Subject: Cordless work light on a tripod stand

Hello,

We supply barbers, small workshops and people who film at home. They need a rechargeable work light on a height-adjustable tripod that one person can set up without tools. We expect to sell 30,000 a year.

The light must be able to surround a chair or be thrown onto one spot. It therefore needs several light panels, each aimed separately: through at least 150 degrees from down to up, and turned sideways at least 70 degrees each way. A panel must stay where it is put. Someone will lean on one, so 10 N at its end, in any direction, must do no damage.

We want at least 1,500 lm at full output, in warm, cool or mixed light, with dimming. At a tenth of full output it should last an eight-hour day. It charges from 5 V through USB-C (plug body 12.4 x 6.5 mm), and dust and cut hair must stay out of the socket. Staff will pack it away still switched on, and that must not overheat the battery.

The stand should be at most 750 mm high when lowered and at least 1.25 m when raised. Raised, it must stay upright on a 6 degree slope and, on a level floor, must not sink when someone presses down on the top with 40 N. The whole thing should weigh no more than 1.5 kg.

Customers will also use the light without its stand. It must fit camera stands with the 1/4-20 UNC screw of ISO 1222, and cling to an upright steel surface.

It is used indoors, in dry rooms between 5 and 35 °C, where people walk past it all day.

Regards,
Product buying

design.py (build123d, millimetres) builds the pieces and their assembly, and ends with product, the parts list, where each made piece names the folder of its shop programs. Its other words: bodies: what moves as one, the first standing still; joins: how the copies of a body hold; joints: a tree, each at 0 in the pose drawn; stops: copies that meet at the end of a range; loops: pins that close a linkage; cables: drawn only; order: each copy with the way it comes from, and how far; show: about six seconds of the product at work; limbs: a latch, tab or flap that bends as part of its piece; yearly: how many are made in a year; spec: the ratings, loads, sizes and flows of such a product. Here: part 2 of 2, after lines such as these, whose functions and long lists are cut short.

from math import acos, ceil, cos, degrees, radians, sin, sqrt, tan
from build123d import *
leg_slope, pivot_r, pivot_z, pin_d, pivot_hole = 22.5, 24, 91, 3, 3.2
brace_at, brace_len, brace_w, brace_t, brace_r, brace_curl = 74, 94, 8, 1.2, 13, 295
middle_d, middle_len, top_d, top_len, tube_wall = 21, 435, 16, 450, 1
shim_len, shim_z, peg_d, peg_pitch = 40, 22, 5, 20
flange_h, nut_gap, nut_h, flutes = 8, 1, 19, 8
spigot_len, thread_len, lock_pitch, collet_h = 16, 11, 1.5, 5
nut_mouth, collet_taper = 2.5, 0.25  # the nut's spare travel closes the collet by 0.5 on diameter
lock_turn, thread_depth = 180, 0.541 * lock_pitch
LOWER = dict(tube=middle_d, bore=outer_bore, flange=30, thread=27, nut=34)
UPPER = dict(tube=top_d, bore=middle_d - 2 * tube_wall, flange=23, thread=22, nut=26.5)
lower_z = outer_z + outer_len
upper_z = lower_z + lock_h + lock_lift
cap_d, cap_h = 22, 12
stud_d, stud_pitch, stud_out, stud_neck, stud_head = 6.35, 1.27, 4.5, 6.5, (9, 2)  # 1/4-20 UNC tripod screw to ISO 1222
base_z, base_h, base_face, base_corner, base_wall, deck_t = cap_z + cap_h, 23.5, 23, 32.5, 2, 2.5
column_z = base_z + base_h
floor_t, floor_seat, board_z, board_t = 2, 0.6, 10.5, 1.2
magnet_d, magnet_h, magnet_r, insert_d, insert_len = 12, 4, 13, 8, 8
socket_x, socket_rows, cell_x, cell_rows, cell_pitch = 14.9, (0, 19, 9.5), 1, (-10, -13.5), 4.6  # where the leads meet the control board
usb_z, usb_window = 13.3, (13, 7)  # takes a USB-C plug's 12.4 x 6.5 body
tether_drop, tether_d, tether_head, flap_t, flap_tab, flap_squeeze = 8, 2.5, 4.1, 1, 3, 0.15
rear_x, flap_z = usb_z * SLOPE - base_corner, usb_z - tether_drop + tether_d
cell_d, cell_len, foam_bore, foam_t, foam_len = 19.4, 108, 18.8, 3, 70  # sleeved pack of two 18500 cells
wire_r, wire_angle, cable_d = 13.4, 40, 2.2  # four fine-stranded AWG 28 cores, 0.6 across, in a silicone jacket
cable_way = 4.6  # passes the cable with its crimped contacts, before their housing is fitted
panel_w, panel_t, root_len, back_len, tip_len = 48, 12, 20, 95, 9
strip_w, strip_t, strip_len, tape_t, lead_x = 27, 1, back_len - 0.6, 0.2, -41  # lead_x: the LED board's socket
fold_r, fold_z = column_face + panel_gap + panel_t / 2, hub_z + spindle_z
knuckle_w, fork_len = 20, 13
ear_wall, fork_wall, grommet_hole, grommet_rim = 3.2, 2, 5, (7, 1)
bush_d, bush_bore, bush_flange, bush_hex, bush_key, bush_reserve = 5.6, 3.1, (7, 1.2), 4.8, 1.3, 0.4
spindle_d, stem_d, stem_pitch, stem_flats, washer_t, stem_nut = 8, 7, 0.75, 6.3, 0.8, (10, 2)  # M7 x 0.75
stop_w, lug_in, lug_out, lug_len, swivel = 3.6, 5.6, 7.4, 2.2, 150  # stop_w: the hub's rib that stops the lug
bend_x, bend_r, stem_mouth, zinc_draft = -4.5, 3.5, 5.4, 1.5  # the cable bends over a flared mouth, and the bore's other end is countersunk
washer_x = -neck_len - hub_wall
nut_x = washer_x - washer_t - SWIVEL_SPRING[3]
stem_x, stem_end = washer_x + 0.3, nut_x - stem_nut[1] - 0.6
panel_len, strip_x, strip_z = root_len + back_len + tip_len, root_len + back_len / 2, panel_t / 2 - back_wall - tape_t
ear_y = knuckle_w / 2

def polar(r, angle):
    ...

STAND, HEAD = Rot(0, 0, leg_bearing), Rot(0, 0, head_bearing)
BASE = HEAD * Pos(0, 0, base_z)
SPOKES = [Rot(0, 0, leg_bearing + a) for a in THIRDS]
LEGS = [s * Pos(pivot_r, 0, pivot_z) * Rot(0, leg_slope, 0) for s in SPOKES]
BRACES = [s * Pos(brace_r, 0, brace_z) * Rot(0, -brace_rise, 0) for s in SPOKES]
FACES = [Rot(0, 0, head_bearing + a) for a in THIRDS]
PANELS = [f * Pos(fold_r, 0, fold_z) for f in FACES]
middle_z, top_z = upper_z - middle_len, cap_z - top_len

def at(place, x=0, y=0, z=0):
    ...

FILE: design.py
def way(place, x=0, y=0, z=0):
    return [round(v, 5) for v in (place * Pos(x, y, z)).position - place.position]


def made(name, material, finish="#1f2126 plastic", **more):
    return {name: {"folder": name.lower().replace(" ", "_"), "material": material, "finish": finish, **more}}

def thread(male, d, pitch, z0, z1):
    return [{"male": male, "d": d, "pitch": pitch, "from": [0, 0, z0], "to": [0, 0, z1]}]


def one(k, *names):
    return [f"{name}-{k}" for name in names]


def pair(k, *names):
    return [f"{name}-{2 * k - i}" for name in names for i in (1, 0)]


def put(copies, direction=None, travel=30):
    step = {"put": copies if isinstance(copies, list) else [copies]}
    return {**step, "from": direction, "travel": travel} if direction else step


NYLON, ALLOY, POM = "PA6-GF30", "aluminium 6063-T6", "acetal (POM)"
BLACK, GREY, BLACK_STEEL = "#24272e anodised", "#3a3a3b anodised", "blackened steel"
ABOVE, BELOW = [0, 0, 1], [0, 0, -1]
THREE = (1, 2, 3)
lower_stroke = lower_z - spigot_len - (middle_z + shim_z + shim_len / 2)
upper_stroke = upper_z - spigot_len - (top_z + shim_z + shim_len / 2)
leg_fold = 90 - leg_slope

pieces = {
    **made("Outer tube", ALLOY, BLACK), **made("Middle tube", ALLOY, BLACK), **made("Top tube", ALLOY, BLACK), **made("Column", ALLOY, BLACK),
    **made("Leg", ALLOY, "#2e2e2f anodised"), **made("Panel back", ALLOY, GREY),
    **made("Bottom collar", NYLON), **made("Leg collar", NYLON), **made("Leg plug", NYLON), **made("Top plug", NYLON),
    **made("Hub", NYLON), **made("Lid", NYLON), **made("Root cap", NYLON), **made("Tip cap", "PC-ABS"),
    **made("Base", "PC-ABS V0"), **made("Floor", "PC-ABS V0"), **made("Diffuser", "PC", "white translucent plastic"),
    **made("Foot", "TPE", "black rubber"), **made("Keypad", "silicone", "#33363c translucent rubber"), **made("Port flap", "silicone", "black rubber"),
    **made("Cell sleeve", "foam", "black rubber"), **made("Brace", "steel DC01", "black paint"),
    **made("Knuckle", "zinc", "#1f2126 paint", threads=[
        {"male": True, "d": stem_d, "pitch": stem_pitch, "from": [nut_x + 0.3, 0, 0], "to": [stem_end, 0, 0]},
        *[{"male": False, "d": 3, "pitch": 0.5, "from": [0, side * (ear_y - bush_key - bush_reserve), 0], "to": [0, side * cable_way / 2, 0]} for side in (1, -1)]]),
    **made("Fold bush", "cold-heading steel C10C", "zinc steel"), **made("Swivel washer", "stainless steel 304", "stainless steel"),
    **made("Stud", "cold-heading steel C10C", "zinc steel", threads=thread(True, stud_d, stud_pitch, cap_h, cap_h + stud_out)),
    **made("LED board", "FR4", "white plastic"), **made("Control board", "FR4", "green plastic"),
    "Collar screw": {"bought": "TAPPING 2.9x9.5", "finish": BLACK_STEEL}, "Column screw": {"bought": "TAPPING 2.9x25", "finish": BLACK_STEEL},
    "Lid screw": {"bought": "TAPPING 2.9x32", "finish": BLACK_STEEL}, "Root screw": {"bought": "TAPPING 2.2x9.5", "finish": BLACK_STEEL},
    "Column washer": {"bought": "ISO7089 M3"}, "Magnet": {"bought": "MAGNET 12x4"},
    "Fold screw": {"bought": "ISO7045 M3x12", "finish": "zinc steel"},  # with a locking patch; it sets the fold's friction and can be tightened from outside
    "Swivel nut": {"bought": "hexagon panel nut M7 x 0.75, 10 x 2", "material": "steel", "finish": "zinc steel", "threads": thread(False, stem_d, stem_pitch, 0, stem_nut[1])},
    "Leg spring": {"bought": "disc spring washer 8 x 3.2 x 0.4, free height 0.6", "material": "spring steel", "finish": BLACK_STEEL},
    "Fold spring": {"bought": "disc spring washer 8 x 3.2 x 0.3, free height 0.55", "material": "spring steel", "finish": BLACK_STEEL},
    "Swivel spring": {"bought": "disc spring washer DIN 2093 C 14, 14 x 7.2 x 0.35, free height 0.8", "material": "spring steel", "finish": BLACK_STEEL},
    "Grommet": {"bought": "slit cable grommet, bore 2, for a 5 mm hole in a 2 mm wall", "material": "rubber EPDM", "finish": "black rubber"},
    "Heat tape": {"bought": "double-sided insulating thermal tape 0.2 mm, 1 W/mK", "material": "acrylic", "finish": "white plastic"},
    "Rivet": {"bought": "RIVET 3x27", "finish": BLACK_STEEL},
    "Brace pin": {"bought": "grooved pin ISO 8745 3 x 14", "material": "steel", "finish": BLACK_STEEL},
    "Catch magnet": {"bought": "neodymium block magnet 6 x 4 x 1.5", "material": "neodymium", "finish": "nickel", "grams": 0.3},
    "Tripod insert": {"bought": "knurled heat-set insert 1/4-20 UNC x 8", "material": "brass", "finish": "brass", "threads": thread(False, stud_d, stud_pitch, 0, insert_len)},
    "Battery": {"bought": "lithium-ion pack 3.7 V 4000 mAh, two protected 18500 cells in parallel, with two thermistors, 65 C thermal cut-out and leads", "finish": "blue plastic", "grams": 76},
}
for name, lock in (("Lower", LOWER), ("Upper", UPPER)):
    pieces |= {**made(f"{name} shim", POM, "white plastic"), **made(f"{name} collet", POM, "white plastic"),
               **made(f"{name} sleeve", NYLON, "black plastic", threads=thread(True, lock["thread"], lock_pitch, flange_h + nut_mouth, flange_h + thread_len)),
               **made(f"{name} nut", NYLON, "black plastic", threads=thread(False, lock["thread"], lock_pitch, nut_mouth, thread_len))}

bodies = {
    "frame": ["Outer tube-1"], "collar": ["Leg collar-1"], "lower nut": ["Lower nut-1"], "upper nut": ["Upper nut-1"],
    "middle": one(1, "Middle tube", "Upper sleeve", "Upper collet") + pair(1, "Lower shim"),
    "top": one(1, "Top tube", "Top plug", "Stud") + pair(1, "Upper shim"),
    "head": one(1, "Base", "Floor", "Tripod insert", "Keypad", "Port flap", "Control board", "Column", "Battery", "Cell sleeve", "Hub", "Lid")
    + [c for k in THREE for c in one(k, "Magnet", "Column washer", "Column screw", "Lid screw") + one(k + 3, "Catch magnet")],
}
joins = [["Lower sleeve-1", "Outer tube-1", "glue"], ["Upper sleeve-1", "Middle tube-1", "glue"], ["Top plug-1", "Top tube-1", "glue"],
         ["Top plug-1", "Stud-1", "overmould"], ["Port flap-1", "Base-1", "snap"], ["Cell sleeve-1", "Battery-1", "press"], ["Cell sleeve-1", "Column-1", "press"],
         ["Tripod insert-1", "Floor-1", "press"]]
MAST = dict(at=[0, 0, 0], axis=ABOVE)
joints = [
    # Half a turn frees a tube; with the tube raised, its nut could be run right off the thread
    dict(name="lower lock", type="screw", on="frame", moves="lower nut", pitch=lock_pitch, range=[0, lock_turn], **MAST),
    dict(name="upper lock", type="screw", on="middle", moves="upper nut", pitch=lock_pitch, range=[0, lock_turn], **MAST),
    dict(name="lower lift", type="slide", on="frame", moves="middle", range=[0, lower_stroke], after={"lower lock": lock_turn}, holds_by=["Lower collet-1", "Middle tube-1"], **MAST),
    dict(name="upper lift", type="slide", on="middle", moves="top", range=[0, upper_stroke], after={"upper lock": lock_turn}, holds_by=["Upper collet-1", "Top tube-1"], **MAST),
    dict(name="mount", type="screw", on="top", moves="head", pitch=stud_pitch, range=[0, 360 * ceil(stud_out / stud_pitch)], comes_out=True, **MAST),
    dict(name="collar", type="slide", on="frame", moves="collar", lifted=True, **MAST),
]
stops = [dict(joint="lower lift", at=0, between=["Upper sleeve-1", "Lower nut-1"]), dict(joint="lower lift", at=lower_stroke, between=["Lower shim-1", "Lower sleeve-1"]),
         dict(joint="upper lift", at=0, between=["Top plug-1", "Upper nut-1"]), dict(joint="upper lift", at=upper_stroke, between=["Upper shim-1", "Upper sleeve-1"]),
         dict(joint="mount", at=0, between=["Floor-1", "Top plug-1"]), dict(joint="leg 1", at=0, between=["Leg plug-1", "Leg collar-1"])]
loops, cables, tripod_steps, hub_steps, panel_steps = [], [], [], [], []

for k, spoke, place, brace_place in zip(THREE, SPOKES, LEGS, BRACES):
    bodies[f"leg {k}"] = one(k, "Leg", "Leg plug", "Foot", "Rivet") + one(k + 3, "Rivet") + pair(k, "Leg spring")
    bodies[f"brace {k}"] = one(k, "Brace")
    joins += [one(k, "Leg plug", "Leg") + ["glue"], one(k, "Foot", "Leg") + ["press"], [f"Brace pin-{k}", "Bottom collar-1", "press"]]
    side, sides = way(spoke, y=1), (way(spoke, y=1), way(spoke, y=-1))
    joints += [dict(name=f"leg {k}", type="hinge", on="collar", moves=f"leg {k}", at=at(place), axis=side, lifted=True, holds_by=[f"Leg plug-{k}", "Leg collar-1"],
                    **({"range": [0, leg_fold]} if k == 1 else {})),
               dict(name=f"brace {k}", type="hinge", on="frame", moves=f"brace {k}", at=at(brace_place), axis=side)]
    loops += [dict(between=[f"brace {k}", f"leg {k}"], at=at(place, brace_at), axis=side)]
    tripod_steps += [
        {"group": f"leg {k}", "steps": [put(f"Leg-{k}"), put(f"Leg plug-{k}", way(place, -1)), put(f"Foot-{k}", way(place, 1)),
                                        put(f"Brace-{k}", way(place, z=-1)), put(f"Rivet-{k + 3}", side, 35)]},
        put(f"@leg {k}", way(spoke, 1)), *map(put, pair(k, "Leg spring"), sides), put(f"Rivet-{k}", side, 35), put(f"Brace pin-{k}", side)]

for k, face, place in zip(THREE, FACES, PANELS):
    bodies[f"knuckle {k}"] = one(k, "Knuckle", "Swivel washer", "Swivel spring", "Swivel nut") + pair(k, "Fold bush", "Fold spring", "Fold screw") + pair(k + 3, "Fold spring")
    bodies[f"panel {k}"] = one(k, "Root cap", "Grommet", "Panel back", "Tip cap", "Heat tape", "LED board", "Diffuser", "Catch magnet") + pair(k, "Root screw")
    joins += [one(k, "Grommet", "Root cap") + ["snap"], one(k, "Catch magnet", "Tip cap") + ["glue"], one(k, "Tip cap", "Panel back") + ["glue"],
              [f"Catch magnet-{k + 3}", "Base-1", "glue"], [f"Magnet-{k}", "Floor-1", "glue"], one(k, "LED board", "Heat tape") + ["glue"], one(k, "Heat tape", "Panel back") + ["glue"]]
    joins += [one(k, "Swivel nut", "Knuckle") + ["glue"]]  # medium thread locker
    out, inward, sides = way(face, 1), way(face, -1), (way(face, y=1), way(face, y=-1))
    joints += [dict(name=f"swivel {k}", type="hinge", on="head", moves=f"knuckle {k}", at=at(place), axis=out, range=[-swivel, swivel], holds_by=[f"Swivel washer-{k}", "Hub-1"]),
               dict(name=f"fold {k}", type="hinge", on=f"knuckle {k}", moves=f"panel {k}", at=at(place), axis=sides[1], range=[-90, 90], holds_by=[f"Fold bush-{2 * k}", f"Root cap-{k}"])]
    stops += [*[dict(joint=f"swivel {k}", at=end, between=[f"Knuckle-{k}", "Hub-1"]) for end in (-swivel, swivel)],
              dict(joint=f"fold {k}", at=-90, between=[f"Panel back-{k}", "Column-1"]), dict(joint=f"fold {k}", at=90, between=[f"Root cap-{k}", "Lid-1"])]
    # Washer, spring and nut go on from the open hub; a thin spanner holds the nut while the knuckle is turned
    hub_steps += [put(f"Knuckle-{k}", out), *[{"put": [copy], "path": [way(face, stem_end - x - 0.1), [0, 0, 30]]}
                                              for copy, x in zip(one(k, "Swivel washer", "Swivel spring", "Swivel nut"), (washer_x, washer_x - washer_t, nut_x))]]
    panel_steps += [  # the LED board is pressed onto its tape through the open window, and its cable plugged in, before the diffuser closes it
        {"group": f"root {k}", "steps": [put(f"Root cap-{k}"), put(f"Grommet-{k}", out)]},
        {"group": f"panel {k}", "steps": [put(f"Panel back-{k}"), put(f"Heat tape-{k}", BELOW), put(f"LED board-{k}", BELOW), put(f"@root {k}", inward), put(pair(k, "Root screw"), inward, 40),
                                          put(f"Diffuser-{k}", out, 110), put(f"Tip cap-{k}", out), put(f"Catch magnet-{k}", out)]},
        put(f"@panel {k}", out),
        *[put(copy, side) for copies in (pair(k, "Fold bush"), pair(k, "Fold spring"), pair(k + 3, "Fold spring"), pair(k, "Fold screw")) for copy, side in zip(copies, sides)]]


def lead(finish, d, *through):
    return {"d": d, "finish": f"{finish} rubber", "through": [[body, at(place, *point), way(place, *heading)] for body, place, point, heading in through]}


# Each panel's cable is a crimped harness with a four-way JST ACH plug at both ends, which lies flat, 5.4 x 1.4; 40 mm of slack lie under the deck.
# Its cores, pin to pin, are fused warm plus, warm return, cool return and fused cool plus; plugs, cores and slack are left undrawn
BOARD, X = BASE * Pos(0, 0, board_z + board_t), (1, 0, 0)
for row, start in zip(cell_rows, (1.2, -1.2)):  # each cell's plus, minus and thermistor
    for n, colour in enumerate(("red", "black", "white")):
        cables.append(lead(colour, 1.4, ("head", BASE, (2 - 2 * n, start, base_h), BELOW), ("head", BOARD, (cell_x - n * cell_pitch, row, 0), BELOW)))

for k, face, place, row in zip(THREE, FACES, PANELS, socket_rows):
    x, y = polar(wire_r, -wire_angle)
    cables.append(lead(
        "black", cable_d, ("head", BOARD, (socket_x - 2, row, cable_d / 2), (-1, 0, 0)), ("head", face, (x, y, column_z - deck_t), ABOVE),
        ("head", face, (x, y, column_z + cell_len), ABOVE), ("head", face, (1.3, 0, fold_z - 5), ABOVE),
        (f"knuckle {k}", place, (stem_end + 1, 0, 0), X), (f"knuckle {k}", place, (bend_x, 0, 0), X),
        (f"panel {k}", place, (fork_len - grommet_rim[1], 0, 0), X), (f"panel {k}", place, (root_len - 2, 0, 0), X),
        (f"panel {k}", place, (strip_x + lead_x - 2, 0, strip_z - strip_t - cable_d / 2), X)))

order = [
    put("Outer tube-1"), put("Leg collar-1", BELOW, 130), put("Bottom collar-1", BELOW), put("Collar screw-1", way(STAND, -1)), *tripod_steps,
    {"group": "middle", "steps": [put("Middle tube-1"), put("Lower shim-1", way(STAND, y=1)), put("Lower shim-2", way(STAND, y=-1))]},
    put("@middle", ABOVE, middle_len), put("Lower sleeve-1", ABOVE, 60), put("Lower collet-1", ABOVE), put("Lower nut-1", ABOVE),
    {"group": "top", "steps": [put("Top tube-1"), put("Upper shim-1", way(STAND, y=1)), put("Upper shim-2", way(STAND, y=-1))]},
    put("@top", ABOVE, top_len), put("Upper sleeve-1", ABOVE, 60), put("Upper collet-1", ABOVE), put("Upper nut-1", ABOVE),
    {"group": "plug", "steps": [put("Stud-1"), put("Top plug-1", ABOVE)]}, put("@plug", ABOVE),
    # Each cable's lower end passes its spindle and the empty column as loose contacts, which are then clicked into their housing;
    # the battery goes in between the three cables
    {"group": "head", "steps": [
        put("Column-1"), {"group": "hub", "steps": [put("Hub-1"), *hub_steps, *panel_steps]}, put("@hub", ABOVE), put("Lid-1", ABOVE), put([f"Lid screw-{k}" for k in THREE], ABOVE, 40),
        {"group": "cell", "steps": [put("Battery-1"), put("Cell sleeve-1", ABOVE, cell_len)]}, put("@cell", BELOW, 125),
        {"group": "base", "steps": [put("Base-1"), put([f"Catch magnet-{k + 3}" for k in THREE], ABOVE), put("Port flap-1", way(HEAD, -1), 10),
                                    {"put": ["Keypad-1"], "path": [way(HEAD, -4), [0, 0, -30]]}]},
        put("@base", BELOW), put("Control board-1", BELOW),
        {"group": "floor", "steps": [put("Floor-1"), put(["Tripod insert-1"] + [f"Magnet-{k}" for k in THREE], BELOW)]}, put("@floor", BELOW),
        put([f"Column washer-{k}" for k in THREE], BELOW), put([f"Column screw-{k}" for k in THREE], BELOW, 40)]},
    put("@head", ABOVE),
]

product = {
    "name": "Cordless three-panel LED work light on a telescopic tripod",
    "yearly": 30000,
    "pieces": pieces, "bodies": bodies, "joins": joins, "joints": joints, "stops": stops, "loops": loops, "cables": cables, "order": order,
    "limbs": [dict(name="flap", of="Port flap-1", box=[[rear_x - flap_t - flap_tab - 1, -usb_window[0], flap_z], [rear_x + 3, usb_window[0], base_h]],
                   at=at(BASE, rear_x - flap_t, 0, flap_z), axis=way(BASE, y=-1), range=[0, 120])],
    "spec": {"volts": 3.7, "watts": 15, "run_hours": 0.9, "mates": [["Tripod insert-1", "1/4-20"]],  # watts and hours at full output
             "loads": [{"on": "Top plug-1", "newtons": 50, "way": BELOW}, {"joint": "fold 1", "newtons": 30}, {"joint": "swivel 1", "newton_metres": 1.5}]},
    "show": [
        {"move": {f"fold {k}": -90 for k in THREE}, "seconds": 1},
        {"move": {f"fold {k}": 20 for k in THREE}, "seconds": 1},
        {"light": True, "seconds": 0.5},
        {"move": {"lower lock": lock_turn, "upper lock": lock_turn}, "seconds": 0.5},
        {"move": {"lower lift": 200, "upper lift": 200}, "seconds": 1.5},
        {"move": {"lower lock": 0, "upper lock": 0}, "seconds": 0.5},
        {"move": {"fold 1": 70, "swivel 2": -60, "swivel 3": 60}, "seconds": 1.5},
    ],
}
